**Hand-over after the visit to the training-centre group**

They run technical training centres and want a six-axis desktop robot arm with a parallel gripper for lessons in robot programming. They own the arms, run them hard and repair them in their own workshop, so any drive or damaged piece must come out with ordinary hand tools. We plan for 300 arms a year.

What they need:

- **Payload:** 2.5 kg anywhere within 70% of the reach; 5 kg at most, for a short lift close in.
- **Reach:** at least 650 mm from the shoulder axis to the fingertips, and at least 270° round the base.
- **Gripper:** parts up to 90 mm wide, 94 N on each jaw.
- **Repeatability:** back to a taught point within 0.5 mm.
- **Mass:** 8 kg at most, as one teacher carries it between rooms.
- **Footprint:** 160 × 230 mm at most on the bench.
- **Duty:** pick and place in two-hour sessions, with pauses while students change their code.
- **Switched off:** once parked, it must stay put without being held.
- **Place:** dry classrooms, 15 to 30 °C.

What it must fit:

- Benches with M8 threaded inserts on a rectangle of 90 × 180 mm.
- A 48 V DC supply of 720 W, with the room's latching stop in its feed. It can't take current back.
- CAN at 1 Mbit/s from the student's computer.
- Their camera, which hangs beside the gripper on two M3 screws 22 mm apart.

Our side: we have milling, turning, sheet metal, welding and a print room in house. Regular suppliers do castings, mouldings, gears, springs, rubber, circuit boards, cable sets, plating and painting.

The designer's answer:

**1. The load cases start at the shoulder**

I set the links at 236 mm for the upper arm, 228 mm along the forearm and 123.5 mm from wrist pitch to tool face. The fingertips stand 166.7 mm beyond that, so the reach is 754 mm. The front grip pads are 723 mm from the shoulder.

- Stretched level with 2.5 kg: 2.5 × 9.81 × 0.723 = 17.7 N m. The arm's own weight adds about 17 N m (estimate), 35 in all.
- At 70% of the reach, 528 mm: 12.9 N m plus at most 17, so 30 N m.

**2. A drive in each joint, in two sizes**

The alternative is to keep the elbow motor at the shoulder and drive by belt. That saves 0.621 × 9.81 × 0.236 = 1.4 N m at the shoulder. But a pulley inside a 40 mm high link has a radius of 19 mm at most, and the elbow's 20 N m would pull the belt with over 1,000 N. The drives go in the joints.

They are 48 V units with motor, planetary stage, output bearing, two encoders and CAN driver.

| Axis | Needed with 2.5 kg | Rated / peak |
|---|---|---|
| J1 base | inertia only on a level bench | 11 / 36 N m |
| J2 shoulder | 30 within 70% of reach | 11 / 36 |
| J3 elbow | about 20 (estimate) | 11 / 36 |
| J4 wrist pitch | 6.4 from the load, about 8.6 in all | 5 / 14 |
| J5 wrist yaw | 2.5 × 9.81 × 0.172 = 4.2 from the load, lying on its side | 5 / 14 |
| J6 roll | 1.2 for a load 50 mm off centre | 5 / 14 |

A small unit at the elbow fails, with 14 N m against 20. A large one at wrist pitch adds 311 g at 464 mm, or 1.4 N m at the shoulder, for torque that a short lift of 2.5 kg doesn't need there, but 5 kg held level does.

**3. Hinges held on both sides**

A link hung on the output alone would put all side load into the drive's bearing. A 25 N push sideways at the pads is 18 N m across the shoulder. So J2, J3 and J4 sit between two 8 mm aluminium plates: the left one is screwed to the output, the right one runs on a 6803 ball bearing. At the shoulder the drive's output and the ball bearing are about 55 mm apart, so the push puts about 330 N on each. The bearing's outer ring floats endwise, so it doesn't fight the drive.

The elbow plates set the forearm off by 84 mm at 60°. With the elbow in line, the two links would meet when folded. With the offset, nearly 28 mm stays between their bars.

**4. Links that open for repair**

A tube that suits a 40 mm high link can't hold a drive 88 mm across, so it would need a housing at each end. Two 3 mm sheet plates pass either side of the drives instead, with a hollow printed core between them. In the upper arm they are screwed to a milled adapter and cup on each drive. The leads to J3 and J4 run through the cores.

At the upper arm's core screws, with the countersinks counted as 6 mm holes right through, the pair has a section modulus of 1,085 mm³. The drive's full 36 N m gives 33 MPa, or about 75 at a hole's edge; 5052-H32 stands about 115 in fatigue. The plates jog inwards at mid-length; printed fillers and a cover close the hollow.

**5. A base that takes the tilt**

J1 hangs under a milled lid. A 55 × 78 needle thrust bearing in the lid backs the turntable, and a shim matches it to the gauged height of J1's output. J1's own bearing still takes much of the tilt.

Four M4 × 70 screws on a 68 mm square clamp plate, housing and lid. At 0.75 N m each pulls about 940 N, or 10 MPa under its 12 mm washer. A tilt of 37 N m over a corner asks 37 / 0.096 = 385 N of one screw. Printed ABS creeps, though: the pull left after months has to be measured, and steel sleeves added if it nears that. Open slots 10 mm wide and 90 mm apart take the bench's M8 bolts.

**6. A gripper that closes straight**

Swinging links of 60 mm would move each jaw 45 mm over ±22°, and carry the tips 4.4 mm in and out on the way. That spoils a taught point. So both jaws slide on one 9 mm rail, driven by two racks and a 16-tooth, module 1 pinion.

- The driver is limited to 1.5 N m: 1.5 / 0.008 / 2 = 94 N a jaw, before friction.
- Holding 5 kg between two jaws needs a friction coefficient of 49 / (2 × 94) = 0.26, hence rubber pads.
- At the front pads, 94 N acts 55 mm from the racks: 5.2 N m on a carriage, which bears about 7.
- At the very tips it would be 8.1 N m. So the controller grips with 1.2 N m, which gives 75 N a jaw and 6.5 N m there, unless the student's program calls for a grip at the pads.

The pinion is steel; the racks are 7075 aluminium. The camera's screws go into nuts held in the rail frame.

**7. Power, signals and stops**

Each lead carries power and CAN from one drive to the next on keyed plugs. A 360 mm loop from base to shoulder is meant to give J1 its 300° without slip rings. A board in the base has a 15 A fuse, a 120 ohm CAN terminator and a resistor that burns braking energy, as the supply takes none back. The board closes only the base end of the CAN line, so a plug with the second 120 ohm resistor is clipped into the gripper drive's free socket.

Rubber-faced blocks stop the shoulder at both ends of its 220°. The other arm axes rely on limits in the controller. J1 needs a fixed stop too, not in the model yet, or a swing without power can tear its loop. A printed rest under the wrist carries the arm when it is parked.

**8. Making 300 a year**

- *Milled 6061:* joint plates, lid, turntable, adapters and brackets. Tabs and mortises have cutter reliefs, and most plates need two set-ups.
- *Turned:* joint caps, elbow spacer, wrist stub, tool hub and gripper adapter.
- *Laser-cut 5052:* link plates, with four bends each, and the gripper's flat back plate.
- *Printed ABS and PLA:* base plate, housing and hatch, cores, fillers, covers, clips and fingers. This volume doesn't justify moulds, and our print room can reprint a broken piece.
- *Cut rubber sheet:* stop and grip pads.
- *Suppliers' work:* the teeth of pinion and racks, and the circuit board.
- *Bought:* drives, bearings, rail and carriages, leads, terminator plug, pins and screws.

**9. Assembly and service**

1. Screw J1 under the lid; bolt up the base; fit board, hatch, thrust bearing and turntable.
2. Build the upper arm round J2 and J3, drawing the lead through its core, and hang it between the cheeks.
3. Build the forearm round J4, plug its lead to J3, and join it by the elbow plates.
4. Build the wrist with J5 and J6, then hang it between its cheeks.
5. Fit the gripper, its terminator plug already clipped in, by three radial screws; a dowel allows one position only.
6. Plug the gripper's lead and screw in the caps. The other open loops are plugged as each joint is made.

Drives come out the same way backwards, with hex keys, a screwdriver and a punch for the elbow's spring pins.

**10. Check against the brief**

- 2.5 kg within 70% of reach: torque met at rest, 30 of 36 N m at the shoulder, which leaves 6 for speeding up. This is far above the rated 11, so it is for seconds, not for holding. Two-hour duty at that load: missed, as carrying it half the time and going back empty heats J2 like a steady √((30² + 17²) / 2) = 24 N m, and J4 like 6.3 against its rated 5. J4 needs a large drive, J2 and J3 stronger drives or more gearing, sized on the hardest lesson cycle with the weight of the new drives and brakes. Heating over a two-hour session, and the tilt on J5 and J6, which run on their drives' own bearings: to be tested.
- 5 kg close in: missed with the tool level. The load alone takes 5 × 9.81 × 0.259 = 12.7 of the wrist's 14 N m, and the wrist's own weight uses up the rest. It must hang steeply; to be tested. To lift it level, J4 has to become a large drive, at 311 g more and with a bulkier wrist.
- Reach: met, 754 mm against 650. Turn: 300° in the layout against 270°; how the loop to J2 wraps at both ends is to be tested.
- Opening: met, 101 mm against 90.
- 94 N a jaw: not shown at the pads, as friction takes part of it; to be measured, and the driver's limit raised to suit. With a heavy part's weight on the carriages as well, to be tested. Missed at the very tips, where it would put 8.1 N m on a carriage: the controller's 1.2 N m leaves 75 N there, and 2.5 kg hung along the rail still makes (75 + 12) × 0.086 = 7.5 N m. It needs longer carriages on a longer rail.
- Repeatability 0.5 mm: to be tested.
- Mass: about 6.5 kg; to be weighed.
- Footprint: met by the base plate, 140 × 200 mm within 160 × 230; the lead to J2 loops out over the bench in front of it. If the buyer counts those 115 mm, it must be led closer. Bench inserts: met, the slots take 90 × 180 mm. Camera screws: met, 22 mm apart.
- 48 V, 720 W: fused at 15 A; several drives peaking together, and the resistor that spares the supply from braking current: to be tested. CAN at 1 Mbit/s: terminated at both ends of the line; to be tested with all seven drives on it.
- Staying put when parked: to be tested.
- Repair with hand tools: to be tested on a first rebuild.
- Dry classroom: met; no sealing is needed. 15 to 30 °C: not shown; the drives' heat has to be measured at the PLA covers, which soften near 60 °C.
- 300 a year: not shown. Hours for milling and for 24 prints an arm, 7,200 a year, have to be worked out.

The main weakness is that no drive has a brake. If the stop cuts the power, the arm drops, the base swings on and the jaws let go, so nobody may reach under it or into its swing. All seven drives need spring-applied brakes that hold arm and part without power, and that can be released by hand to free anyone caught; their torques are to be worked out, and their mass must fit, with the stronger drives, into the 1.5 kg left.

The model below doesn't have these changes yet. I won't release it without the brakes, J1's stop, the longer carriages and the new drives at J2, J3 and J4.

design.py (build123d, millimetres) builds the pieces and their assembly, and ends with product, the parts list, where each made piece names the folder of its shop programs. Its other words: bodies: what moves as one, the first standing still; joins: how the copies of a body hold; joints: a tree, each at 0 in the pose drawn; flexible: thin and springy; stops: copies that meet at the end of a range; couples: gears, screws, belts and cables; cables: drawn only; order: each copy with the way it comes from, and how far; show: about six seconds of the product at work; stands: false if it is held, hung or bolted down; mounted: what a wall, door or bench holds; yearly: how many are made in a year; spec: the ratings, loads, sizes and flows of such a product; drives: what moves each axis; tools: tool points with their payload. Part 1 of 3:

FILE: design.py
"""RS: a six-axis desktop arm with a parallel gripper, on seven 48 V bus actuators.

Side pieces (cheeks, link plates, cores) are drawn in XY, x along the link and y up, with z across the arm.
"""

import math

from build123d import *


LEFT, RIGHT = -1, 1  # the sign of z on each side of the arm; the left side is the driven one

J1, J2, J3, J4, J5, J6, JAW = 20.8, 148.7, 145.3, 30.6, -14, 6.5, 38

# Axes
TABLE_Z = 75.5
SHOULDER = (20, 70)
UPPER_L = 236
ELBOW_L, ELBOW_ANGLE = 84, 60
FORE_L = 186
WRIST_L = 87
TOOL_L = 36.5
J2_RANGE, J3_RANGE = (-35, 185), (-40, 180)  # 220 each

# Screws and their holes
PITCH = {2: 0.4, 3: 0.5, 4: 0.7}
TAP_DRILL = {2: 1.6, 3: 2.5, 4: 3.3}
CLEAR = {2: 2.4, 3: 3.4, 4: 4.5}
HEAD = {2: 3.8, 3: 5.5, 4: 7}
COUNTERBORE = {3: (6, 3.5), 4: (7.5, 4.5)}  # across, deep
KEY = {2: 1.5, 3: 2.5, 4: 3}
SINK_D, TAPPER_SINK_D, PILOT_D = 6.72, 6, 2.4  # ISO 10642 M3 head; countersunk tapping screw 3 and its pilot hole
RUN_OUT = 2.5  # drilled beyond a blind thread
LEAD_IN = 0.4
PRINT_PLAY = 0.3  # beside and between printed pieces
SMALL_WASHER, LARGE_WASHER = (3.2, 7, 0.5), (4.3, 12, 1)  # ISO 7089 M3 and ISO 7093 M4: bore, across, thick
NUT_FLATS, NUT_H = 5.5, 2.4  # ISO 4032 M3

# Large actuator: z = 0 is its mounting face, the output looks along +z
BIG_R, BIG_BAND, BIG_REAR_R, BIG_BACK = 41, 32, 36, 43
RIB_R, RIB_START = 3, 22.5
BIG_PILOT_D, BIG_PILOT_H = 52, 3
BIG_OUT_D, BIG_OUT_Z, BIG_BOLT_R, BIG_PIN_D = 32, 6, 12, 4
BIG_SOCKET_R, BIG_SOCKET_Z, BIG_SOCKET_W, BIG_SOCKET_H = 36.2, -36.5, 22, 9
BIG_FACE = 24  # from the arm's middle to the mounting face
J3_CLOCK = -60

# Small actuator, likewise
SMALL_R, SMALL_L = 28.4, 50.5
SMALL_FRONT_R, SMALL_REAR_R = 25, 19
SMALL_OUT_D, SMALL_OUT_Z, SMALL_BOLT_R, SMALL_PIN_D = 35, 0.5, 13.5, 3
SMALL_SOCKET = 5.5  # from the back
PIN_H, PIN_HOLE = 2.5, 3.5  # three drive pins on each output
GRIP_CLOCK = -30

# XT30 2+2 plugs, their clips, and the black rear caps that carry these
NOSE_W, NOSE_H, NOSE_L, NOSE_KEY = 13, 5.5, 8.5, 1.5
PLUG_GRIP = 0.06
PLUG_T, PLUG_BACK, PLUG_L = 6, 4, 12
PLUG_RISE, SUPPLY_BOOT = BIG_R - BIG_SOCKET_R + 0.2, 5  # the neck that lifts an angled plug over a large actuator's band; the supply plug's lead end
FLANGE_W, FLANGE_T, FLANGE_SCREW, FLANGE_THREAD = 21, 2, 8.5, 5  # the plugs on the large actuators are screwed down
CLIP_WALL, CLIP_L, CLIP_FOOT, CLIP_SCREW = 1.6, 20.5, 2, 10.5
REAR_CAP_R, REAR_CAP_T, REAR_CAP_EDGE = 30, 3.5, 1.5
LUG_X, LUG_W, LUG_H, LUG_SLOT, LUG_SILL = 31.5, 26, 11, 14, 2
REAR_CAP_BORE = 2 * SMALL_R + 0.05  # the cap's rim centres it on the actuator
MOUNT_BORE, MOUNT_SPIGOT_H = 30, 2.5  # the pilot between a mounting cap and the piece that carries it
MOUNT_SPIGOT_D = MOUNT_BORE - 0.04

# Base
BASE_W, BASE_L, BASE_T, BASE_CORNER = 140, 200, 10, 5
SLOT_X, SLOT_W, SLOT_L = 45, 10, 20
HOUSING_W, HOUSING_R, HOUSING_BLEND, HOUSING_WALL, HOUSING_TOP = 95, 53.5, 8, 4.5, 67.5
POST, SPIGOT_D, SPIGOT_H, BASE_SUNK = 34, 7.2, 1.5, 5.25
PANEL_W, PANEL_Z, PANEL_DEEP = 49, 38, 1
WINDOW_W, WINDOW_Z = 22, (18, 36)
LID_T, LID_FLOOR, LID_PLAY, LID_WELL_D, LID_NOTCH_D = 7.5, 2.5, 0.15, 79, 7.5  # the lid's well, and its floor that keys into the housing
J1_FACE = HOUSING_TOP - LID_FLOOR
POST_SEAT_D, POST_SEAT = SPIGOT_D + 2 * PRINT_PLAY, SPIGOT_H + PRINT_PLAY  # play all round each spigot, for what two prints stray across the corners
THRUST_BORE, THRUST_D, CAGE_T, WASHER_T = 55, 78, 3, 1  # AXK 5578 with AS 5578
SHIM_BORE, SHIM_D, SHIM_T = 60, 75, 0.5  # DIN 988, 0.3 to 0.8 by the gauged height of J1's output over the lid's floor
SHIM_PILOT_D, SHIM_PILOT_H = SHIM_BORE - 0.2, 0.25
RACE_PILOT_D, RACE_PILOT_H = THRUST_BORE - 0.1, 3.4  # on the lid for the lower washer; under the turntable, so deep, for the upper one and the cage
BOARD_L, BOARD_W, BOARD_T, BOARD_CORNER, BOARD_Z = 62, 50, 1.6, 2, 12.5
BOARD_X = (BOARD_L - HOUSING_W) / 2 + HOUSING_WALL + PRINT_PLAY
RUNNER_LIP, RUNNER_W, RUNNER_TOP = 1, 6, 17  # the board slides in two grooved runners
HATCH_W, HATCH_SCREW_Y, HATCH_SCREW_Z, HATCH_BOSS, HATCH_BOSS_L = 52, 18.5, 25.5, 8, 9
INLET_Y, WIRE_X, POWER_WIRE_Y, CAN_WIRE_Y = 16, -1, 9, 2.1

# Milled plates
PLATE_T, CHEEK_Z, CHEEK_R = 8, 33, 27.5
EDGE, WINDOW_EDGE, WINDOW_R = 2, 0.8, 2.5
BOSS_D, BOSS_H, IDLER_BOSS_D = 34, 3, 31
BEARING_BORE, BEARING_D, BEARING_W, SHOULDER_D, RELIEF = 17, 26, 5, 19.5, 0.5  # 6803
BEARING_SEAT_D, BEARING_STUB_D = BEARING_D + 0.01, BEARING_BORE + 0.01  # H7 and k5
BEARING_SEAT = BEARING_W + 0.35  # the outer ring floats: the actuator's own bearing holds the joint endwise
CAP_D, CAP_T, CAP_EDGE, CAP_SEAT_D, CAP_SEAT = 40, 3.3, 1, 41, 0.3
STUD_L, STUD_NECK_D, STUD_NECK, STUD_TIP = 5.3, 3, 1.3, 0.5
TAB_W, TAB_L, TAB_PLAY, TAB_RELIEF_R, DOGBONE_D = 10, 4, 0.05, 2.5, 2.5  # reliefs for the cutter at tabs and mortises
MORTISE = TAB_L + 0.2
TENON_T = 4.5  # the tabs in the wrist are stepped down to this, so that their mortises are closed all round
WRIST_TAB_PLAY = {LEFT: TAB_PLAY, RIGHT: 2 * TAB_PLAY}  # the left cheek locates the wrist plate; the right one settles on its bearing
TABLE_THREAD, WRIST_THREAD, YAW_THREAD, LUG_THREAD, RADIAL_THREAD, RACK_THREAD = 14, 8.5, 14, 6.5, 6, 7.5  # how deep each is tapped
TABLE_L, TABLE_TABS, TABLE_SCREWS, FOOT_H = 77, (-15, 15), (-30, 0, 30), 10
FOOT_GAP, TABLE_RECESS_D = 0.3, BIG_OUT_D + 0.05  # between the cheeks' feet and the disc under the turntable; its seat on J1's output
CHEEK_POCKET, CHEEK_POCKET_DEEP = [(35, 47), (-13, 47), (-17, 39), (8, 27), (35, 41)], 1.5
CHEEK_WINDOWS = [[(34.5, 37.5), (31.5, 18), (8, 18), (8, 23)], [(-17.5, 35.5), (-25.5, 18), (-8, 18), (3.5, 25)]]
ELBOW_R, ELBOW_WINDOW, ELBOW_WINDOW_AT, ELBOW_WINDOW_BASE = 24.5, 30, 10.5, 17.5
SPACER_D, SPACER_BOLT_R, SPACER_FLANGE, SPACER_WAIST_D, SPACER_BORE = 38, 15, 7.5, 22, 14  # the spacer's flanges
SPACER_SPIGOT_D, SPACER_SPIGOT_H, SPACER_SEAT = 20, 5.5, 2.3
SPACER_FIT_D, SPACER_BORE_D = SPACER_SPIGOT_D - 0.2, SPACER_SPIGOT_D + 0.3  # the spigot, and the hole for it in the link plates
ELBOW_PIN_D, ELBOW_PIN_L, ELBOW_PIN_ANGLES = 4, 16, (45, 225)  # ISO 8752; they carry the elbow's torque into the forearm
WRIST_TOP, WRIST_REAR, WRIST_TAB, WRIST_SCREWS = 54, 23, 40, (27, 53)
WRIST_WINDOWS = [[(-10.5, 23), (17, 23), (3, 46.5)], [(15.5, 43), (47, 43), (38.5, 28.5), (24, 28.5)]]
CABLE_WINDOW, CABLE_WINDOW_W, CABLE_WINDOW_R = (30, 55), 42, 7
J5_SEAT_D, J5_SEAT, J5_BORE = 57, 4.5, 36
YAW_TOP, YAW_W, YAW_X, YAW_SCREW = 45.5, 57, (-18, 19), 19.5
YAW_SCREW_Z = YAW_TOP - 4.6  # below the middle of the edge, on the side that the load would open
ROLL_BOTTOM, ROLL_CORNER = -29.5, 2
REST_W, REST_SCREWS = 38, [(9.7, -5.5), (-9.7, -5.5), (0, -24.8)]
REST_PROFILE = [(0, 0), (-6, 0), (-25, -30), (-25, -40.5), (-15, -53), (-9, -53), (7, -32), (7, -29.8), (0, -29.8)]

# Links: two jogged side plates round a printed core
SHEET_T, BEND_R, INSIDE, WAIST, WAIST_L, BAR_H = 3.04, 3.04, 29.5, 14.5, 67, 40  # 3.04 is the stock gauge nearest to 3
OUTSIDE = INSIDE + SHEET_T
UPPER_BAR_Y, UPPER_RING_R, UPPER_BORE, UPPER_BOLT_R, BLEND_R = -5, 34.5, 44, 30, 8
UPPER_EDGE = 0.3  # the chamfer round an upper arm plate, on both faces
UPPER_CORE, CORE_SCREW_X, CORE_SCREW_Y, RIB_HOLE_D = (51, 185), 57, 12, 6.5
FORE_MIDDLE, FORE_CORE, FORE_SCREW_X = 77.5, (8.5, 144), 137
FORE_RING_R, FORE_BORE = {LEFT: 31, RIGHT: 28}, {LEFT: 36, RIGHT: 33}
STUB_DISC_T, STUB_BOLT_R, STUB_PILOT_H = 5, 22.5, 0.3
TAIL = [(-69, 20), (-53.5, -2.5), (-30, -2.5), (-12, -BAR_H / 2)]
TAIL_WINDOW, TAIL_WINDOW_R = [(-43, 16), (-22, 16), (-32.5, 1)], 2
TAIL_SCREWS, TAIL_BAR_X = [(-60.5, 15), (-48, 15), (-48, 3)], -42
ADAPTER_FLANGE, ADAPTER_STEP_R, ADAPTER_BORE, PILOT_H, BLEND = 4, 38, 36, 2.5, 3.3
LASER_PLAY = 0.4  # round a pilot in a laser-cut hole; the countersunk screws centre the plate
PILOT_SPIGOT_D, PILOT_SEAT = UPPER_BORE - 2 * LASER_PLAY, BIG_PILOT_H + 0.1
CUP_FLOOR, CUP_BORE = 5.5, 72.2
CUP_NOTCHES = [(38, 3.3), (BIG_SOCKET_W + 1, 10)]  # wide and deep: for the heads of the actuator's own screws, and for its sockets
COVER_L, COVER_T, SKIRT_T, COVER_EDGE, COVER_SCREW = 92, 2.5, 1.5, 4.5, 20
SKIRT_PLAY = 0.15  # the filler backs the skirt against a knock; the skirt springs by what the prints stray
SKIRT = [(-46, 10.5), (-4, 10.5), (14, -6.5), (46, -6.5)]
SKIRT_WINDOWS = [(37, 2.5, 12, 8), (26.5, 9.5, 8, -5.5), (17.5, 3.5, 8, 5.5), (9, 9.5, 8, -5.5)]  # x, base, wide, high
CORE_WALL, CORE_BAY, CORE_RIB_W, CORE_RIB_H, ENTRY_W, GUIDE_T, GUIDE_SCREW = 3, 20, 6.5, 10, 18, 4, 25
FILLER_POCKET = (58, 14, 11)  # long, wide, deep
STOP_T, STOP_X, STOP_H, STOP_LIP, STOP_SUNK, STOP_PAD = 7, 68, 50, 6.5, 4, (15, 6, 1)
STOP_SCREWS = [(45, -19), (45, 9), (63.5, -5)]

# Gripper: z along the tool from the tool face, x along the rail
HUB_D, HUB_T, ADAPTER_T, ADAPTER_HOLE, RADIAL_Z = 47, 7, 9.5, 27, 4
HUB_FIT_D, HUB_START = HUB_D - 0.06, 60
HUB_LAND, HUB_NECK_D = 1.4, 46.4  # the adapter fits on a land too short to wedge
TOOL_PIN_D, TOOL_PIN_L, TOOL_PIN_SUNK, TOOL_PIN_R = 3, 6, 4, 20  # ISO 2338; it lets the gripper on one way only
GRIP_FACE = ADAPTER_T + REAR_CAP_T + SMALL_L
FRAME_Z = GRIP_FACE + SHEET_T
RAIL_Z, RAIL_L, RAIL_PITCH, RAIL_SCREWS = 85.5, 170, 20, (-80, -60, -40, 40, 60, 80)
RAIL_W, RAIL_H, RAIL_WAIST, RAIL_HOLE_D, RAIL_SINK = 9, 6.5, 7.4, 3.5, 3.5  # miniature rail, size 9
CARRIAGE_TOP, CARRIAGE_GAP, CARRIAGE_W, CARRIAGE_L, CARRIAGE_STEEL, CARRIAGE_HOLES, CARRIAGE_X = 10, 2, 20, 28.9, 18.9, (10, 15), 20
ARM_W, FLARE_R, RING_R, RING_BORE_R, RING_T = 9.4, 25, 29.2, 24, 8
FRAME_TAB_W, FRAME_TAB_Y, TONGUE_W, CAMERA_HOLES, CAMERA_HOLE_D = 30, 34.2, 10, [(-11, 29.5), (11, 29.5)], 3.2
CAMERA_SCREW_ROOM = 10  # behind each camera hole a nut lies in the frame, with this depth for the screw
END_BLOCK, END_GAP, END_BLEND, TONGUE_GAP = (7, 21, 30), 0.4, 4.5, 0.35
OPENING, JAW_H, JAW_L, JAW_WEB, JAW_INSET, JAW_PLAY = 101.1, 38.4, 32, 6, 6, 0.03
SLEEVE_D, SLEEVE_H, FINGER_NIP = 5.2, 3, 0.04  # the jaw bracket's bosses reach through the finger: the screws clamp metal, and their washers nip the plastic
MODULE, TEETH, SHIFT, BACKLASH, RACK_BACKLASH = 1, 16, 0.3, 0.06, 0.12
PITCH_R = MODULE * TEETH / 2
PITCH_LINE = PITCH_R + SHIFT * MODULE
RACK_L, RACK_T, RACK_TOP, RACK_SCREWS = 91, 6, 83.5, [(10, 14.7), (28, 14.7)]
PINION_HUB_T, PINION_BORE, PINION_NECK_D, PINION_NECK, PINION_W = 6, 8, 13.8, 6.5, 8
CROSS_PIN_D, CROSS_PIN_L = 3, 12  # ISO 8752, through the pinion's neck and its shaft
FINGER_Z = RAIL_Z + CARRIAGE_TOP + JAW_WEB
FINGER_TIP, FINGER_FOOT, FINGER_T, GUSSET = 166.7, 6.5, 11, (15.5, 11)
PAD, PAD_PROUD = (29, 9, 1.5), 0.5


# ---------------------------------------------------------------- features

def polar(r, angle, centre=(0, 0)):
    return centre[0] + r * math.cos(math.radians(angle)), centre[1] + r * math.sin(math.radians(angle))


def ring(r, count, start=0, centre=(0, 0)):
    return [polar(r, start + 360 / count * k, centre) for k in range(count)]


def spots(points, z, way=1):
    """Places on the face at z that looks along way."""
    return [Location((x, y, z), (0 if way > 0 else 180, 0, 0)) for x, y in points]


def prism(sketch, z0, z1, mode=Mode.ADD):
    extrude(Pos(0, 0, min(z0, z1)) * sketch, abs(z1 - z0), dir=(0, 0, 1), mode=mode)


def rounds(points, d, z0, z1, mode=Mode.ADD):
    with Locations(*spots(points, (z0 + z1) / 2)):
        Cylinder(d / 2, abs(z1 - z0), mode=mode)


def bores(points, d, z0, z1):
    rounds(points, d, z0, z1, Mode.SUBTRACT)


def holes(places, d, depth):
    with Locations(*places):
        Cylinder(d / 2, depth, align=(Align.CENTER, Align.CENTER, Align.MAX), mode=Mode.SUBTRACT)


def countersinks(places, d, deep=None):
    with Locations(*places):
        Cone(d / 2 - (deep or d / 2 - 1), d / 2, deep or d / 2 - 1, align=(Align.CENTER, Align.CENTER, Align.MAX), mode=Mode.SUBTRACT)


def counterbored(places, size, depth):
    holes(places, CLEAR[size], depth)
    holes(places, *COUNTERBORE[size])


def countersunk(places, depth, head=SINK_D):
    holes(places, CLEAR[3], depth)
    countersinks(places, head)


def tapped(places, size, depth):
    holes(places, size, depth)
    holes(places, TAP_DRILL[size], depth + RUN_OUT)


def spigot(centre, d, z0, z1):
    """A round boss from z0 with a lead-in at its end z1."""
    way = math.copysign(1, z1 - z0)
    rounds([centre], d, z0, z1 - way * LEAD_IN)
    with Locations(*spots([centre], z1, way)):
        Cone(d / 2, d / 2 - LEAD_IN, LEAD_IN, align=(Align.CENTER, Align.CENTER, Align.MAX))


def seat(centre, d, mouth, floor):
    """A round seat with a lead-in at its mouth."""
    bores([centre], d, mouth, floor)
    countersinks(spots([centre], mouth, mouth - floor), d + 2 * LEAD_IN, LEAD_IN)


def level(part, z):
    return max((f for f in part.faces().filter_by(Plane.XY) if abs(f.center().Z - z) < 1e-4), key=lambda f: f.area)


def near(shapes, points, reach=0.01):
    return [v for v in shapes if any(math.dist((v.X, v.Y), p) < reach for p in points)]


def polygon(corners, r=0):
    with BuildSketch() as shape:
        with BuildLine():
            Polyline(*corners, close=True)
        make_face()
        if r:
            fillet(shape.vertices(), r)
    return shape.sketch


def rectangle(x0, x1, y0, y1, r=0):
    return polygon([(x0, y0), (x1, y0), (x1, y1), (x0, y1)], r)


def grid(x, y, centre=(0, 0)):
    return [(centre[0] + i * x, centre[1] + j * y) for i in (-1, 1) for j in (-1, 1)]


# ---------------------------------------------------------------- bought parts

def screw_body(profile, key, top, deep):
    with BuildPart() as screw:
        with BuildSketch(Plane.XZ):
            Polygon(*profile, align=None)
        revolve(axis=Axis.Z)
        with BuildSketch(Plane.XY.offset(top)):
            if key:
                RegularPolygon(key / 2, 6, major_radius=False)
            else:
                Rectangle(profile[3][0] * 1.9, 0.7)
                Rectangle(0.7, profile[3][0] * 1.9)
        extrude(amount=-deep, mode=Mode.SUBTRACT)
    return screw.part


def make_cap_screw(d, length):
    r, head, tip = d / 2, HEAD[d] / 2, 0.12 * d
    return screw_body([(0, -length), (r - tip, -length), (r, tip - length), (r, 0), (head, 0), (head, 0.9 * d), (0.9 * head, d), (0, d)], KEY[d], d, 0.55 * d)


def make_countersunk_screw(length):
    return screw_body([(0, -length), (1.2, -length), (1.5, 0.3 - length), (1.5, 1.5 - SINK_D / 2), (SINK_D / 2, 0), (0, 0)], 2, 0, 1.3)


def make_tapping_screw(length):
    return screw_body([(0, -length), (0.1, -length), (1.5, 3.6 - length), (1.5, -1.5), (TAPPER_SINK_D / 2, 0), (0, 0)], 0, 0, 1.2)


def make_pan_screw(d, length):
    r, head = d / 2, 0.95 * d
    return screw_body([(0, -length), (0.1 * d, -length), (r, 0.8 * d - length), (r, 0), (head, 0), (head, 0.48 * d), (0.62 * d, 0.83 * d), (0, 0.83 * d)], 0, 0.83 * d, 0.45 * d)


def make_spring_pin(d, length):
    """Runs down from z = 0, with its slot toward -y."""
    wall = 0.2 * d
    with BuildPart() as pin:
        rounds([(0, 0)], d, -length, 0)
        chamfer(pin.edges().filter_by(GeomType.CIRCLE), wall, wall / 2)
        bores([(0, 0)], d - 2 * wall, -length, 0)
        prism(rectangle(-0.06 * d, 0.06 * d, -d, 0), -length, 0, Mode.SUBTRACT)
    return pin.part


def make_ring(bore, d, width, edge=0):
    with BuildPart() as part:
        rounds([(0, 0)], d, 0, width)
        bores([(0, 0)], bore, 0, width)
        if edge:
            chamfer(part.edges().filter_by(GeomType.CIRCLE), edge)
    return part.part


def make_dowel_pin():
    with BuildPart() as pin:
        rounds([(0, 0)], TOOL_PIN_D, 0, TOOL_PIN_L)
        chamfer(pin.edges().filter_by(GeomType.CIRCLE), 0.3)
    return pin.part


def hexagon(flats, turn=0):
    with BuildSketch() as shape:
        RegularPolygon(flats / 2, 6, major_radius=False, rotation=turn)
    return shape.sketch


def make_nut():
    with BuildPart() as nut:
        with BuildSketch(Plane.XZ):
            Polygon((1.5, 0), (NUT_FLATS / 2 - 0.05, 0), (3.4, 0.4), (3.4, NUT_H - 0.4), (NUT_FLATS / 2 - 0.05, NUT_H), (1.5, NUT_H), align=None)
        revolve(axis=Axis.Z)
        prism(hexagon(NUT_FLATS), 0, NUT_H, Mode.INTERSECT)
    return nut.part


def make_thrust_cage():
    middle, needle = (THRUST_BORE + THRUST_D) / 4, 7
    with BuildPart() as cage:
        rounds([(0, 0)], THRUST_D, 0.5, CAGE_T - 0.5)
        rounds([(0, 0)], 2 * middle + needle, 0, CAGE_T)  # the needles' track
        bores([(0, 0)], THRUST_BORE, 0, CAGE_T)
        for z in (0, CAGE_T - 0.5):
            bores([(0, 0)], 2 * middle - needle, z, z + 0.5)
    return cage.part


RIBS = ring(BIG_R, 8, RIB_START)
EARS = [p for p in RIBS if abs(p[1]) > BIG_R / 2]  # the four ribs away from the sockets
RIB_HEADS = [p for p in RIBS if p not in EARS]  # the other four keep the actuator's own screws


def socket_places(r, z):
    """The two sockets of an actuator: z points out of each, y toward the output."""
    return [Plane((s * r, 0, z), x_dir=(0, s, 0), z_dir=(s, 0, 0)).location for s in (1, -1)]


BIG_SOCKETS = socket_places(BIG_SOCKET_R, BIG_SOCKET_Z)
SMALL_SOCKETS = socket_places(LUG_X, SMALL_SOCKET - SMALL_L)
FLANGE_SCREWS = [(FLANGE_SCREW, 0), (-FLANGE_SCREW, 0)]
SOCKET_THREADS = [socket * place for socket in BIG_SOCKETS for place in spots(FLANGE_SCREWS, 0)]


def nose_outline(less=0):
    """The XT30 2+2's nose, keyed by two bevelled corners."""
    w, h = (NOSE_W - less) / 2, (NOSE_H - less) / 2
    return polygon([(-w, -h), (w - NOSE_KEY, -h), (w, NOSE_KEY - h), (w, h - NOSE_KEY), (w - NOSE_KEY, h), (-w, h)])


def cut_sockets(places):
    for place in places:
        extrude(place * nose_outline(PLUG_GRIP), NOSE_L, both=True, mode=Mode.SUBTRACT)


def make_large_actuator_case():
    with BuildPart() as case:
        rounds([(0, 0)], 2 * BIG_R, -BIG_BAND, 0)
        rounds(RIBS, 2 * RIB_R, -BIG_BAND, 0)
        spigot((0, 0), 2 * BIG_REAR_R, -BIG_BAND, -BIG_BACK)
        spigot((0, 0), BIG_PILOT_D - 0.05, 0, BIG_PILOT_H)
        prism(rectangle(-BIG_SOCKET_R, BIG_SOCKET_R, -BIG_SOCKET_W / 2, BIG_SOCKET_W / 2), -BIG_BAND, -BIG_BAND - BIG_SOCKET_H)
        cut_sockets(BIG_SOCKETS)
        holes(SOCKET_THREADS, 2, FLANGE_THREAD)
        rounds(RIB_HEADS, HEAD[3], -BIG_BAND, -BIG_BAND - 3)
        for head in RIB_HEADS:
            prism(Pos(*head) * hexagon(KEY[3]), -BIG_BAND - 1.5, -BIG_BAND - 3, Mode.SUBTRACT)
        holes(spots(RIBS, 0), 3, 8)
        holes(spots(EARS, -BIG_BAND, -1), 3, 8)
        bores([(0, 0)], BIG_OUT_D + 0.1, BIG_PILOT_H, -10)
    return case.part


def output_flange(d, back, face, bolt_r, size, deep, pin_d):
    with BuildPart() as flange:
        rounds([(0, 0)], d, back, face)
        holes(spots(ring(bolt_r, 6), face), size, deep)
        holes(spots([(0, 0)], face), 8, 1)
        for pin in ring(bolt_r, 3, 30):
            spigot(pin, pin_d - 0.04, face, face + PIN_H)
    return flange.part


def make_large_actuator_output():
    return output_flange(BIG_OUT_D, -10, BIG_OUT_Z, BIG_BOLT_R, 4, 12, BIG_PIN_D)


def make_small_actuator_output():
    return output_flange(SMALL_OUT_D, -9, SMALL_OUT_Z, SMALL_BOLT_R, 3, 7, SMALL_PIN_D)


def make_small_actuator_case():
    front_seam, rear_seam = -4, 14 - SMALL_L
    with BuildPart() as case:
        rounds([(0, 0)], 2 * SMALL_R, -SMALL_L, 0)
        with BuildSketch(Plane.XZ):  # the seams of its two end shields
            with Locations((SMALL_R, front_seam), (SMALL_R, rear_seam)):
                Rectangle(0.6, 0.6, rotation=45)
        revolve(axis=Axis.Z, mode=Mode.SUBTRACT)
        for z, angles in ((front_seam + 2, range(30, 360, 60)), (rear_seam - 1.6, (32, 62, 118, 148, 212, 242, 298, 328))):
            with Locations(*[Location((*polar(SMALL_R, a), z), (0, 0, a)) for a in angles]):  # the shields' screw pockets
                Box(3, 4.5, 2.2, mode=Mode.SUBTRACT)
        cut_sockets(SMALL_SOCKETS)
        holes(spots(ring(SMALL_FRONT_R, 6), 0), 3, 6)
        holes(spots(ring(SMALL_REAR_R, 4, 45), -SMALL_L, -1), 3, 6.5)
        bores([(0, 0)], SMALL_OUT_D + 0.1, 0, -9)
    return case.part


def plug_body(y0, y1, z0, z1):
    prism(rectangle(-NOSE_W / 2, NOSE_W / 2, y0, y1), z0, z1)


def make_angled_plug():
    with BuildPart() as plug:
        plug_body(-PLUG_BACK, PLUG_L - PLUG_BACK, 0, PLUG_T)
        prism(nose_outline(), -NOSE_L, 0)
    return plug.part


def flanged_nose():
    prism(rectangle(-FLANGE_W / 2, FLANGE_W / 2, -PLUG_BACK, PLUG_BACK, 1.5), 0, FLANGE_T)
    bores(FLANGE_SCREWS, CLEAR[2], 0, FLANGE_T)
    prism(nose_outline(), -NOSE_L, 0)


def make_straight_plug():
    with BuildPart() as plug:
        flanged_nose()
        plug_body(-PLUG_BACK, PLUG_BACK, 0, PLUG_T)
    return plug.part


def make_raised_plug():
    """Its lead leaves toward the output, over the actuator's band."""
    with BuildPart() as plug:
        flanged_nose()
        plug_body(-PLUG_BACK, PLUG_BACK, 0, PLUG_RISE)
        plug_body(-PLUG_BACK, PLUG_L - PLUG_BACK, PLUG_RISE, PLUG_RISE + PLUG_T)
    return plug.part


def make_supply_plug():
    """Of the other hand: its lead leaves toward the actuator's back, down to the board"""
    with BuildPart() as plug:
        flanged_nose()
        plug_body(-SUPPLY_BOOT, PLUG_BACK, 0, PLUG_T)
    return plug.part


def rail_section(play):
    w, n, h = RAIL_W / 2 + play, RAIL_WAIST / 2 + play, RAIL_H
    half = [(w, -play), (w, h * 0.45), (n, h * 0.58), (n, h * 0.68), (w, h * 0.8), (w, h * 0.95 + play), (w - h * 0.05, h + play)]
    return Plane.YZ * polygon(half + [(-y, z) for y, z in reversed(half)])


def make_rail():
    with BuildPart() as rail:
        extrude(rail_section(0), RAIL_L / 2, both=True)
        with Locations((0, 0, RAIL_H)), GridLocations(RAIL_PITCH, 1, 9, 1):
            CounterBoreHole(RAIL_HOLE_D / 2, 3, RAIL_SINK)
    return rail.part


CARRIAGE_SCREWS = grid(CARRIAGE_HOLES[0] / 2, CARRIAGE_HOLES[1] / 2)


def make_carriage():
    with BuildPart() as carriage:
        prism(rectangle(-CARRIAGE_STEEL / 2, CARRIAGE_STEEL / 2, -CARRIAGE_W / 2, CARRIAGE_W / 2), CARRIAGE_GAP, CARRIAGE_TOP)
        prism(rectangle(-CARRIAGE_L / 2, CARRIAGE_L / 2, 0.3 - CARRIAGE_W / 2, CARRIAGE_W / 2 - 0.3), CARRIAGE_GAP, CARRIAGE_TOP - 0.4)
        extrude(rail_section(0.05), CARRIAGE_L, both=True, mode=Mode.SUBTRACT)
        holes(spots(CARRIAGE_SCREWS, CARRIAGE_TOP), 3, 3)
        for s in (1, -1):  # each end cap has two sunk screws and a grease hole
            left, grease, right = (Location((s * CARRIAGE_L / 2, y, 7.9), (0, 90 * s, 0)) for y in (-5.2, 0, 5.2))
            holes([left, right], 2.4, 0.6)
            with Locations(left, right):
                Cylinder(1, 0.6, align=(Align.CENTER, Align.CENTER, Align.MAX))
            holes([left, grease, right], 1, 0.5)
    return carriage.part


# ---------------------------------------------------------------- base

POSTS = grid(POST, POST)
HATCH_SCREWS = [Location((PANEL_DEEP - HOUSING_W / 2, s * HATCH_SCREW_Y, HATCH_SCREW_Z), (0, -90, 0)) for s in (1, -1)]


def make_base_plate():
    with BuildPart() as plate:
        with BuildSketch() as outline:
            Rectangle(BASE_W, BASE_L)
            with Locations(*grid(SLOT_X, BASE_L / 2)):
                SlotOverall(2 * SLOT_L, SLOT_W, rotation=90, mode=Mode.SUBTRACT)
            fillet([v for v in outline.vertices() if abs(v.Y) > BASE_L / 2 - 0.1], BASE_CORNER)
        extrude(amount=BASE_T)
        rounds(POSTS, SPIGOT_D, BASE_T, BASE_T + SPIGOT_H)
        holes(spots(POSTS, 0, -1), CLEAR[4], BASE_T + SPIGOT_H)
        holes(spots(POSTS, 0, -1), LARGE_WASHER[1] + 2 * PRINT_PLAY, BASE_SUNK)
    return plate.part


def housing_outline():
    with BuildSketch() as outline:
        Rectangle(HOUSING_W, HOUSING_W)
        Circle(HOUSING_R, mode=Mode.INTERSECT)
        fillet(outline.vertices(), HOUSING_BLEND)
    return outline.sketch


def housing_room(play=0):
    """Eight-sided, which leaves the corners solid for the screws"""
    with BuildSketch() as room:
        RegularPolygon(HOUSING_W / 2 - HOUSING_WALL - play, 8, major_radius=False, rotation=22.5)
    return room.sketch


def panel_outline():
    half, notch, dip = PANEL_W / 2, 11, 2
    side = [(half, -half), (half, -notch), (half - dip, dip - notch), (half - dip, notch - dip), (half, notch)]
    corners = [tuple(Vector(p).rotate(Axis.Z, 90 * k))[:2] for k in range(4) for p in side]
    with BuildSketch() as panel:
        Polygon(*corners, align=None)
        fillet(near(panel.vertices(), grid(half, half)), 4.5)
    return panel.sketch


def hatching(centres, lengths, width, angle):
    with BuildSketch() as bars:
        for centre, length in zip(centres, lengths):
            with Locations(centre):
                if length > width:
                    SlotOverall(length, width, rotation=angle)
                else:
                    Circle(width / 2)
    return bars.sketch


def housing_wall():
    half = HOUSING_W / 2
    tall = hatching([(4.6 * k, -4.6 * k) for k in range(-3, 4)], [3, 17, 30, 42, 30, 17, 3], 3, 45)
    low = hatching([(-13, 6), (-8, 10), (0, 10), (8, 10), (13, 14)], [3, 14, 14, 14, 3], 3, -45)
    with BuildPart() as shell:
        prism(housing_outline() - housing_room(), BASE_T, HOUSING_TOP)
        for angle, ribs in ((0, low), (90, tall), (180, low), (270, tall)):
            wall = Plane((*polar(half, angle), PANEL_Z), x_dir=(*polar(1, angle + 90), 0), z_dir=(*polar(1, angle), 0))
            extrude(wall * panel_outline(), PANEL_DEEP, dir=-wall.z_dir, mode=Mode.SUBTRACT)
            extrude(wall * ribs, PANEL_DEEP + 0.8, dir=-wall.z_dir, mode=Mode.SUBTRACT)
    return shell.part


def hatch_plan(front=0, play=0):
    return rectangle(-HOUSING_W, front, play - HATCH_W / 2, HATCH_W / 2 - play)


def make_base_housing():
    half, back = HOUSING_W / 2, HOUSING_WALL - HOUSING_W / 2
    lip, side, end, top = BOARD_W / 2 - RUNNER_LIP, BOARD_W / 2 + PRINT_PLAY, BOARD_X + BOARD_L / 2 + PRINT_PLAY, BOARD_Z + BOARD_T
    groove = [(side, BOARD_Z), (side, top), (lip - 0.2, top + side - lip + 0.2)]
    with BuildPart() as housing:
        add(housing_wall())
        prism(rectangle(half - 6, half, -WINDOW_W / 2, WINDOW_W / 2), *WINDOW_Z, Mode.SUBTRACT)
        prism(hatch_plan(), BASE_T, WINDOW_Z[1], Mode.SUBTRACT)
        for s in (1, -1):
            prism(rectangle(back, end + 3, s * lip, s * (lip + RUNNER_W)), BASE_T, RUNNER_TOP)
            prism(rectangle(back, back + HATCH_BOSS_L, s * (HATCH_SCREW_Y - HATCH_BOSS / 2), s * (lip + RUNNER_W)), HATCH_SCREW_Z - HATCH_BOSS / 2, HATCH_SCREW_Z + HATCH_BOSS / 2)
        extrude(Plane.YZ.offset(end) * polygon(groove + [(-y, z) for y, z in reversed(groove)]), end + half, dir=(-1, 0, 0), mode=Mode.SUBTRACT)
        holes(HATCH_SCREWS, PILOT_D, HOUSING_WALL + HATCH_BOSS_L)
        bores(POSTS, POST_SEAT_D, BASE_T, BASE_T + POST_SEAT)
        bores(POSTS, CLEAR[4], BASE_T, HOUSING_TOP)
    return housing.part


def make_base_hatch():
    """The piece of the back wall behind which the board and J1's plug come out"""
    floor = BASE_T + 0.25
    with BuildPart() as hatch:
        add(housing_wall())
        prism(hatch_plan(HOUSING_WALL - HOUSING_W / 2, PRINT_PLAY), floor, WINDOW_Z[1] - 0.25, Mode.INTERSECT)
        for y in (-INLET_Y, INLET_Y):  # the power and CAN inlets
            prism(rectangle(-HOUSING_W, 0, y - 6, y + 6), BOARD_Z + 1, BOARD_Z + 8.5, Mode.SUBTRACT)
        countersunk(HATCH_SCREWS, HOUSING_WALL, TAPPER_SINK_D)
    return hatch.part


LID_RING = SHIM_T + WASHER_T + 0.2


def make_base_lid():
    """z = 0 lies on the housing, level with the floor of the thrust bearing's well."""
    with BuildPart() as lid:
        prism(housing_room(LID_PLAY), -LID_FLOOR, 0)
        chamfer(level(lid.part, -LID_FLOOR).edges(), LEAD_IN)
        prism(housing_outline(), 0, LID_T)
        seat((0, 0), LID_WELL_D, LID_T, 0)
        rounds([(0, 0)], SHIM_PILOT_D, 0, SHIM_PILOT_H)
        spigot((0, 0), RACE_PILOT_D, SHIM_PILOT_H, LID_RING)
        seat((0, 0), BIG_PILOT_D, -LID_FLOOR, LID_RING)
        bores(RIBS, LID_NOTCH_D, 0, LID_T)
        countersunk(spots(RIBS, 0), LID_FLOOR)
        bores(POSTS, 4, 0, LID_T)
    return lid.part


def make_splitter_board():
    with BuildPart() as board:
        prism(rectangle(-BOARD_L / 2, BOARD_L / 2, -BOARD_W / 2, BOARD_W / 2, BOARD_CORNER), 0, BOARD_T)
        bores([(WIRE_X, POWER_WIRE_Y), (WIRE_X, -POWER_WIRE_Y)], 2.15, 0, BOARD_T)
    return board.part


# ---------------------------------------------------------------- turntable, cheeks and elbow plates

def tabs(xs, half_width):
    """Tabs on both long edges of the sketch being drawn, with a relief for the cutter at each root."""
    for x in xs:
        with Locations((x, 0)):
            Rectangle(TAB_W, 2 * (half_width + TAB_L))
        with Locations(*grid(TAB_W / 2 + TAB_RELIEF_R, half_width, (x, 0))):
            Circle(TAB_RELIEF_R, mode=Mode.SUBTRACT)


def mortise(x, y0, y1, play):
    """The pocket for a tab, and the centres of the reliefs in its corners; below y = 0 it is open."""
    corners = grid(TAB_W / 2 + play, (y1 - y0) / 2 + play, (x, (y0 + y1) / 2))
    return rectangle(x - TAB_W / 2 - play, x + TAB_W / 2 + play, y0 - play, y1 + play), [corner for corner in corners if corner[1] > 0]


def cut_mortises(mortises, face, way):
    for pocket, corners in mortises:
        prism(pocket, face, face + way * MORTISE, Mode.SUBTRACT)
        bores(corners, DOGBONE_D, face, face + way * MORTISE)


def edge_places(xs, half_width, z):
    """Holes in both long edges of a plate."""
    return [Location((x, s * half_width, z), (-90 * s, 0, 0)) for s in (1, -1) for x in xs]


OUTPUTS = {"large": (BIG_BOLT_R, 4, BIG_PIN_D), "small": (SMALL_BOLT_R, 3, SMALL_PIN_D)}


def output_holes(kind, centre, start, way):
    """Screw and pin holes of a piece that lies on an output; way: the sign of z along which that output looks."""
    r = OUTPUTS[kind][0]
    return ring(r, 6, start, centre), ring(r, 3, start + 30 * way, centre)


def cut_output_holes(kind, centre, start, face, back, pin_hole=PIN_HOLE):
    """face lies on the output; the screws' heads are sunk from back."""
    way, (_, size, pin_d) = math.copysign(1, back - face), OUTPUTS[kind]
    screws, pins = output_holes(kind, centre, start, way)
    counterbored(spots(screws, back, way), size, abs(back - face))
    holes(spots(pins, face, -way), pin_d, pin_hole)


def turntable_outline():
    with BuildSketch() as outline:
        Rectangle(TABLE_L, 2 * CHEEK_Z)
        tabs(TABLE_TABS, CHEEK_Z)
    return outline.sketch


TABLE_START, ELBOW_START, WRIST_START, YAW_START = 30, 30, 30, 30  # where each ring of six output screws begins
TABLE_BOSS = TABLE_Z - J1_FACE - BIG_OUT_Z
TABLE_DISC = TABLE_Z - HOUSING_TOP - SHIM_T - CAGE_T - 2 * WASHER_T
TABLE_PILOT = TABLE_DISC + RACE_PILOT_H
TABLE_EDGE = edge_places(TABLE_SCREWS, CHEEK_Z, PLATE_T / 2)


def make_turntable():
    with BuildPart() as table:
        prism(turntable_outline(), 0, PLATE_T)
        rounds([(0, 0)], THRUST_D, -TABLE_DISC, 0)  # backs the upper thrust washer all round
        prism(rectangle(-THRUST_D, THRUST_D, -THRUST_D, THRUST_D) - turntable_outline(), -FOOT_GAP, 0, Mode.SUBTRACT)
        spigot((0, 0), RACE_PILOT_D, -TABLE_DISC, -TABLE_PILOT)
        seat((0, 0), TABLE_RECESS_D, -TABLE_PILOT, -TABLE_BOSS)
        cut_output_holes("large", (0, 0), TABLE_START, -TABLE_BOSS, PLATE_T)
        tapped(TABLE_EDGE, 4, TABLE_THREAD)
    return table.part


def side_plate(outline, windows, side):
    """A cheek's blank: chamfered round its outline and its windows on the outer face."""
    outer = side * (CHEEK_Z + PLATE_T)
    with BuildPart() as plate:
        prism(outline, side * CHEEK_Z, outer)
        chamfer(level(plate.part, outer).outer_wire().edges().filter_by(lambda e: not square_edge(e)), EDGE)
        for window in windows:
            prism(window, side * CHEEK_Z, outer, Mode.SUBTRACT)
        chamfer([e for wire in level(plate.part, outer).inner_wires() for e in wire.edges()], WINDOW_EDGE)
    return plate.part


def square_edge(edge):
    """The foot of a shoulder cheek, which is left square."""
    return edge.geom_type == GeomType.LINE and abs(edge.start_point().Y) + abs(edge.end_point().Y) < 1e-6


def cap_seat(centre, side):
    outer = side * (CHEEK_Z + PLATE_T)
    bores([centre], CAP_SEAT_D, outer, outer - side * CAP_SEAT)
    bores([centre], 4, outer, side * (CHEEK_Z - BOSS_H))


def joint_hub(kind, centre, start, side):
    """The left plate is screwed to the actuator's output; the right one holds the idler bearing."""
    face = side * (CHEEK_Z - BOSS_H)
    spigot(centre, BOSS_D if side == LEFT else IDLER_BOSS_D, side * CHEEK_Z, face)
    cap_seat(centre, side)
    if side == LEFT:
        cut_output_holes(kind, centre, start, face, side * (CHEEK_Z + PLATE_T - CAP_SEAT))
    else:
        seat(centre, BEARING_SEAT_D, face, face + BEARING_SEAT)


def cheek_normal(sign):
    """The direction in which the cheek's front (+1) or rear (-1) edge looks."""
    dx, dy = sign * TABLE_L / 2 - SHOULDER[0], FOOT_H - SHOULDER[1]
    return math.degrees(math.atan2(dy, dx) + sign * math.acos(CHEEK_R / math.hypot(dx, dy)))


def shoulder_outline():
    half = TABLE_L / 2
    front, rear = (polar(CHEEK_R, cheek_normal(sign), SHOULDER) for sign in (1, -1))
    with BuildSketch() as outline:
        with BuildLine():
            Polyline(rear, (-half, FOOT_H), (-half, 0), (half, 0), (half, FOOT_H), front)
            ThreePointArc(front, polar(CHEEK_R, 90, SHOULDER), rear)
        make_face()
    return outline.sketch


def shoulder_windows():
    return [polygon(corners, WINDOW_R) for corners in CHEEK_WINDOWS]


CHEEK_SCREWS = [(x, PLATE_T / 2) for x in TABLE_SCREWS]


def foot_mortises():
    return [mortise(x, -TAB_L, PLATE_T, TAB_PLAY) for x in TABLE_TABS]


def foot_notch(x):
    """A screw head's pocket, open to the cheek's foot."""
    with BuildSketch() as notch:
        with Locations((x, PLATE_T / 8)):
            SlotCenterToCenter(0.75 * PLATE_T, COUNTERBORE[4][0], rotation=90)
    return notch.sketch


def make_shoulder_cheek(side):
    outer = side * (CHEEK_Z + PLATE_T)
    with BuildPart() as cheek:
        add(side_plate(shoulder_outline(), shoulder_windows(), side))
        prism(polygon(CHEEK_POCKET, WINDOW_R), outer, outer - side * CHEEK_POCKET_DEEP, Mode.SUBTRACT)
        joint_hub("large", SHOULDER, 0, side)
        holes(spots(CHEEK_SCREWS, outer, side), CLEAR[4], PLATE_T)
        for x in TABLE_SCREWS:
            prism(foot_notch(x), outer, outer - side * COUNTERBORE[4][1], Mode.SUBTRACT)
        cut_mortises(foot_mortises(), side * CHEEK_Z, side)
    return cheek.part


ELBOW_TOP = polar(ELBOW_L, ELBOW_ANGLE)
SPACER_SCREWS, SPACER_PINS = ring(SPACER_BOLT_R, 4), [polar(SPACER_BOLT_R, angle) for angle in ELBOW_PIN_ANGLES]
ELBOW_END = (ELBOW_L, 0)  # the elbow plates are drawn along their own x
ELBOW_SCREWS, ELBOW_PINS = ring(SPACER_BOLT_R, 4, -ELBOW_ANGLE, ELBOW_END), [polar(SPACER_BOLT_R, angle - ELBOW_ANGLE, ELBOW_END) for angle in ELBOW_PIN_ANGLES]


def elbow_outline():
    with BuildSketch() as outline:
        with Locations((ELBOW_L / 2, 0)):
            SlotCenterToCenter(ELBOW_L, 2 * ELBOW_R)
    return outline.sketch

def elbow_windows():
    half, base = ELBOW_WINDOW / 2, -ELBOW_WINDOW_BASE
    window = polygon([(ELBOW_WINDOW_AT - half, base), (ELBOW_WINDOW_AT + half, base), (ELBOW_WINDOW_AT, base + half * math.sqrt(3))], WINDOW_R)
    return [Location((ELBOW_L / 2, 0), turn) * window for turn in (0, 180)]


def make_elbow_plate(side):
    with BuildPart() as plate:
        add(side_plate(elbow_outline(), elbow_windows(), side))
        joint_hub("large", (0, 0), ELBOW_START - ELBOW_ANGLE, side)
        rounds([ELBOW_END], SPACER_D, side * CHEEK_Z, side * OUTSIDE)  # the pad that bears on the forearm
        cap_seat(ELBOW_END, side)
        seat(ELBOW_END, SPACER_SPIGOT_D, side * OUTSIDE, side * (CHEEK_Z + SPACER_SEAT))
        counterbored(spots(ELBOW_SCREWS, side * (CHEEK_Z + PLATE_T - CAP_SEAT), side), 3, PLATE_T + 1)
        bores(ELBOW_PINS, ELBOW_PIN_D, side * OUTSIDE, side * (CHEEK_Z + PLATE_T))
    return plate.part


def wrist_outline():
    slant = math.radians(ELBOW_ANGLE)
    rear, front = (polar(CHEEK_R, ELBOW_ANGLE + turn) for turn in (90, -90))
    top_rear, top_front = ((x + (WRIST_TOP - y) / math.tan(slant), WRIST_TOP) for x, y in (rear, front))
    with BuildSketch() as outline:
        with BuildLine():
            Polyline(front, top_front, top_rear, rear)
            ThreePointArc(rear, polar(CHEEK_R, ELBOW_ANGLE + 180), front)
        make_face()
        fillet(near(outline.vertices(), [top_rear, top_front]), 3.5)
    return outline.sketch


def wrist_windows():
    return [polygon(corners, WINDOW_R) for corners in WRIST_WINDOWS]


WRIST_UNDER, J5_FACE = WRIST_TOP - PLATE_T, WRIST_TOP - J5_SEAT
WRIST_CHEEK_SCREWS = [(x, WRIST_TOP - PLATE_T / 2) for x in WRIST_SCREWS]


def wrist_mortises(side):
    return [mortise(WRIST_TAB, WRIST_UNDER, WRIST_UNDER + TENON_T, WRIST_TAB_PLAY[side])]


def make_wrist_cheek(side):
    with BuildPart() as cheek:
        add(side_plate(wrist_outline(), wrist_windows(), side))
        joint_hub("small", (0, 0), WRIST_START, side)
        counterbored(spots(WRIST_CHEEK_SCREWS, side * (CHEEK_Z + PLATE_T), side), 3, PLATE_T)
        cut_mortises(wrist_mortises(side), side * CHEEK_Z, side)
    return cheek.part


def make_joint_cap():
    with BuildPart() as cap:
        with BuildSketch(Plane.XZ):
            Polygon((0, -STUD_L), (2 - STUD_TIP, -STUD_L), (2, STUD_TIP - STUD_L), (2, -STUD_NECK), (STUD_NECK_D / 2, -STUD_NECK), (STUD_NECK_D / 2, 0),
                    (CAP_D / 2, 0), (CAP_D / 2, CAP_T - CAP_EDGE), (CAP_D / 2 - CAP_EDGE, CAP_T), (0, CAP_T), align=None)
        revolve(axis=Axis.Z)
    return cap.part


# ---------------------------------------------------------------- links

ADAPTER_H, CUP_BACK = INSIDE - BIG_FACE, -INSIDE - BIG_FACE
CUP_EARS = CUP_BACK + ADAPTER_H - ADAPTER_FLANGE
UPPER_BOLTS = ring(UPPER_BOLT_R, 6, 30)


def eared_outline():
    with BuildSketch() as outline:
        Circle(BIG_R)
        with Locations(*EARS):
            Circle(RIB_R)
        roots = [v for v in near(outline.vertices(), EARS, RIB_R + 0.01) if abs(math.hypot(v.X, v.Y) - BIG_R) < 1e-3]
        fillet(roots, BLEND)  # the ears' roots are rounded
    return outline.sketch


def make_front_adapter():
    with BuildPart() as adapter:
        prism(eared_outline(), 0, ADAPTER_FLANGE)
        rounds([(0, 0)], 2 * ADAPTER_STEP_R, ADAPTER_FLANGE, ADAPTER_H)
        spigot((0, 0), PILOT_SPIGOT_D, ADAPTER_H, ADAPTER_H + PILOT_H)
        bores([(0, 0)], ADAPTER_BORE, 0, ADAPTER_H + PILOT_H)
        seat((0, 0), BIG_PILOT_D, 0, PILOT_SEAT)
        bores(EARS, CLEAR[3], 0, ADAPTER_FLANGE)
        bores(UPPER_BOLTS, 3, 0, ADAPTER_H)
    return adapter.part


def bearing_stub(face, way):
    """The stub that carries an idler bearing's inner ring"""
    rounds([(0, 0)], SHOULDER_D, face, face + way * RELIEF)
    spigot((0, 0), BEARING_STUB_D, face + way * RELIEF, face + way * (RELIEF + BEARING_W))


def cup_notches(wide):
    return [rectangle(s * (BIG_REAR_R - 13), s * (BIG_R + 8), -wide / 2, wide / 2) for s in (1, -1)]


def make_rear_cup():
    with BuildPart() as cup:
        prism(eared_outline(), CUP_EARS, -BIG_BAND)
        rounds([(0, 0)], 2 * ADAPTER_STEP_R, CUP_BACK, CUP_EARS)
        spigot((0, 0), PILOT_SPIGOT_D, CUP_BACK, CUP_BACK - PILOT_H)
        bores([(0, 0)], ADAPTER_BORE, CUP_BACK, CUP_BACK - PILOT_H)
        bearing_stub(CUP_BACK, -1)
        seat((0, 0), CUP_BORE, -BIG_BAND, CUP_BACK + CUP_FLOOR)
        for wide, deep in CUP_NOTCHES:
            for notch in cup_notches(wide):
                prism(notch, -BIG_BAND, -BIG_BAND - deep, Mode.SUBTRACT)
        bores(EARS, CLEAR[3], CUP_EARS, -BIG_BAND)
        bores(UPPER_BOLTS, 3, CUP_BACK, CUP_BACK + CUP_FLOOR)
    return cup.part


def jog_line(middle, x0, x1, offset=0):
    """A side plate's inner face, or a face at offset outside it, as (x, distance from the arm's middle)."""
    shift = offset * math.tan(math.radians(22.5))
    low, high = WAIST_L / 2 - shift, WAIST_L / 2 + INSIDE - WAIST - shift
    return [(x0, INSIDE + offset), (middle - high, INSIDE + offset), (middle - low, WAIST + offset),
            (middle + low, WAIST + offset), (middle + high, INSIDE + offset), (x1, INSIDE + offset)]


def across(sketch, y0, y1, mode=Mode.ADD):
    """Extrudes a sketch in (x, z) from y0 to y1."""
    extrude(Pos(0, y0, 0) * (Plane.XZ * sketch), y1 - y0, dir=(0, 1, 0), mode=mode)


def jog_section(middle, side):
    inner, outer = ([(x, side * z) for x, z in jog_line(middle, middle - 170, middle + 170, offset)] for offset in (0, SHEET_T))
    with BuildSketch() as section:
        with BuildLine():
            Polyline(*inner, *reversed(outer), close=True)
        make_face()
        fillet(near(section.vertices(), [inner[1], inner[4], outer[2], outer[3]]), BEND_R)
        fillet(near(section.vertices(), [outer[1], outer[4], inner[2], inner[3]]), BEND_R + SHEET_T)
    return section.sketch


def upper_outline(length=UPPER_L):
    with BuildSketch() as outline:
        with Locations((length / 2, UPPER_BAR_Y)):
            Rectangle(length, BAR_H)
        with Locations((0, 0), (length, 0)):
            Circle(UPPER_RING_R)
        fillet([v for v in outline.vertices() if abs(abs(v.Y - UPPER_BAR_Y) - BAR_H / 2) < 1e-3], BLEND_R)
    return outline.sketch


def waist_screws(middle, y):
    return [(middle - COVER_SCREW, y), (middle + COVER_SCREW, y)]


def core_screws(x, y):
    return [(x, y - CORE_SCREW_Y), (x, y + CORE_SCREW_Y)]


UPPER_JOINT_SCREWS = UPPER_BOLTS + ring(UPPER_BOLT_R, 6, 30, (UPPER_L, 0))
UPPER_WAIST_SCREWS = waist_screws(UPPER_L / 2, UPPER_BAR_Y)
STOP_CORE_SCREWS, UPPER_CORE_SCREWS = core_screws(CORE_SCREW_X, UPPER_BAR_Y), core_screws(UPPER_L - CORE_SCREW_X, UPPER_BAR_Y)
RIB_HOLE = polar(BIG_R, J3_CLOCK + RIB_START + 225, (UPPER_L, 0))  # the head of one of J3's rib screws stands in it


def make_upper_plate(side):
    outer = side * OUTSIDE
    with BuildPart() as plate:
        prism(upper_outline(), 0, outer)
        across(jog_section(UPPER_L / 2, side), -BIG_R, BIG_R, Mode.INTERSECT)
        chamfer(plate.edges().filter_by(Axis.Y, reverse=True).filter_by(Axis.Z, reverse=True), UPPER_EDGE)
        bores([(0, 0), (UPPER_L, 0)], UPPER_BORE, 0, outer)
        bores([RIB_HOLE], RIB_HOLE_D, 0, outer)
        bores(STOP_CORE_SCREWS, CLEAR[3], 0, outer)
        bores(STOP_SCREWS, 3, 0, outer)
        countersunk(spots(UPPER_JOINT_SCREWS, outer, side), SHEET_T)
        countersunk(spots(UPPER_CORE_SCREWS, outer, side), SHEET_T, TAPPER_SINK_D)
        countersunk(spots(UPPER_WAIST_SCREWS, side * WAIST, -side), SHEET_T, TAPPER_SINK_D)
    return plate.part


def fore_outline(side, length=FORE_L):
    half = BAR_H / 2
    with BuildSketch() as outline:
        with BuildLine():
            Polyline(*TAIL, (length, -half), (length, half), close=True)
        make_face()
        fillet(near(outline.vertices(), TAIL[:2]), 4)
        fillet(near(outline.vertices(), TAIL[2:]), 15)
        with Locations((length, 0)):
            Circle(FORE_RING_R[side])
        fillet([v for v in outline.vertices() if v.X > length / 2 and abs(abs(v.Y) - half) < 1e-3], BLEND_R)
    return outline.sketch


J4_SCREWS = {LEFT: ring(SMALL_FRONT_R, 6, 0, (FORE_L, 0)), RIGHT: ring(STUB_BOLT_R, 4, 0, (FORE_L, 0))}
FORE_WAIST_SCREWS, FORE_CORE_SCREWS = waist_screws(FORE_MIDDLE, 0), core_screws(FORE_SCREW_X, 0)


def make_fore_plate(side):
    outer = side * OUTSIDE
    with BuildPart() as plate:
        prism(fore_outline(side), 0, outer)
        across(jog_section(FORE_MIDDLE, side), -BIG_R, BIG_R, Mode.INTERSECT)
        prism(polygon(TAIL_WINDOW, TAIL_WINDOW_R), 0, outer, Mode.SUBTRACT)
        bores([(0, 0)], SPACER_BORE_D, 0, outer)
        bores([(FORE_L, 0)], FORE_BORE[side], 0, outer)
        bores(SPACER_SCREWS, CLEAR[3], 0, outer)
        bores(SPACER_PINS, ELBOW_PIN_D, 0, outer)
        countersunk(spots(J4_SCREWS[side], outer, side), SHEET_T)
        countersunk(spots(FORE_CORE_SCREWS + TAIL_SCREWS, outer, side), SHEET_T, TAPPER_SINK_D)
        countersunk(spots(FORE_WAIST_SCREWS, side * WAIST, -side), SHEET_T, TAPPER_SINK_D)
    return plate.part


def core_plan(middle, x0, x1):
    """A core's outline: it bears on the plates at its ends and waist, and stays clear of their bends."""
    ease = 0.4
    line = [(x + (math.copysign(ease, x - middle) if 0 < k < 5 else 0), z) for k, (x, z) in enumerate(jog_line(middle, x0, x1))]
    with BuildSketch() as plan:
        with BuildLine():
            Polyline(*line, *[(x, -z) for x, z in reversed(line)], close=True)
        make_face()
        fillet(near(plan.vertices(), [(x, s * z) for x, z in line[1:5] for s in (1, -1)]), BEND_R + 2)
    return plan.sketch


def cover_places(middle, y):
    return [Location((x, y, 0), (-90, 0, 0)) for x, _ in waist_screws(middle, 0)]


def pilots_both_sides(points, depth=10):
    for side in (LEFT, RIGHT):
        holes(spots(points, side * INSIDE, side), PILOT_D, depth)


def hollow_core(middle, y, x0, x1):
    """A core's inside, wide enough for a plug to be drawn through, with a rib under its top for the cover's screws"""
    waist, top = WAIST - CORE_WALL, y + BAR_H / 2
    neck, flare = WAIST_L / 2 + CORE_WALL / 2, WAIST_L / 2 + CORE_WALL / 2 + CORE_BAY - waist
    line = [(x0, CORE_BAY), (middle - flare, CORE_BAY), (middle - neck, waist), (middle + neck, waist), (middle + flare, CORE_BAY), (x1, CORE_BAY)]
    plan = polygon(line + [(x, -z) for x, z in reversed(line)])
    across(plan, top - BAR_H + CORE_WALL, top - CORE_RIB_H, Mode.SUBTRACT)
    across(plan - rectangle(x0, x1, -CORE_RIB_W / 2, CORE_RIB_W / 2), top - CORE_RIB_H, top - CORE_WALL, Mode.SUBTRACT)


GUIDE_SCREWS = [Location((UPPER_CORE[1], UPPER_BAR_Y, s * GUIDE_SCREW), (0, 90, 0)) for s in (1, -1)]
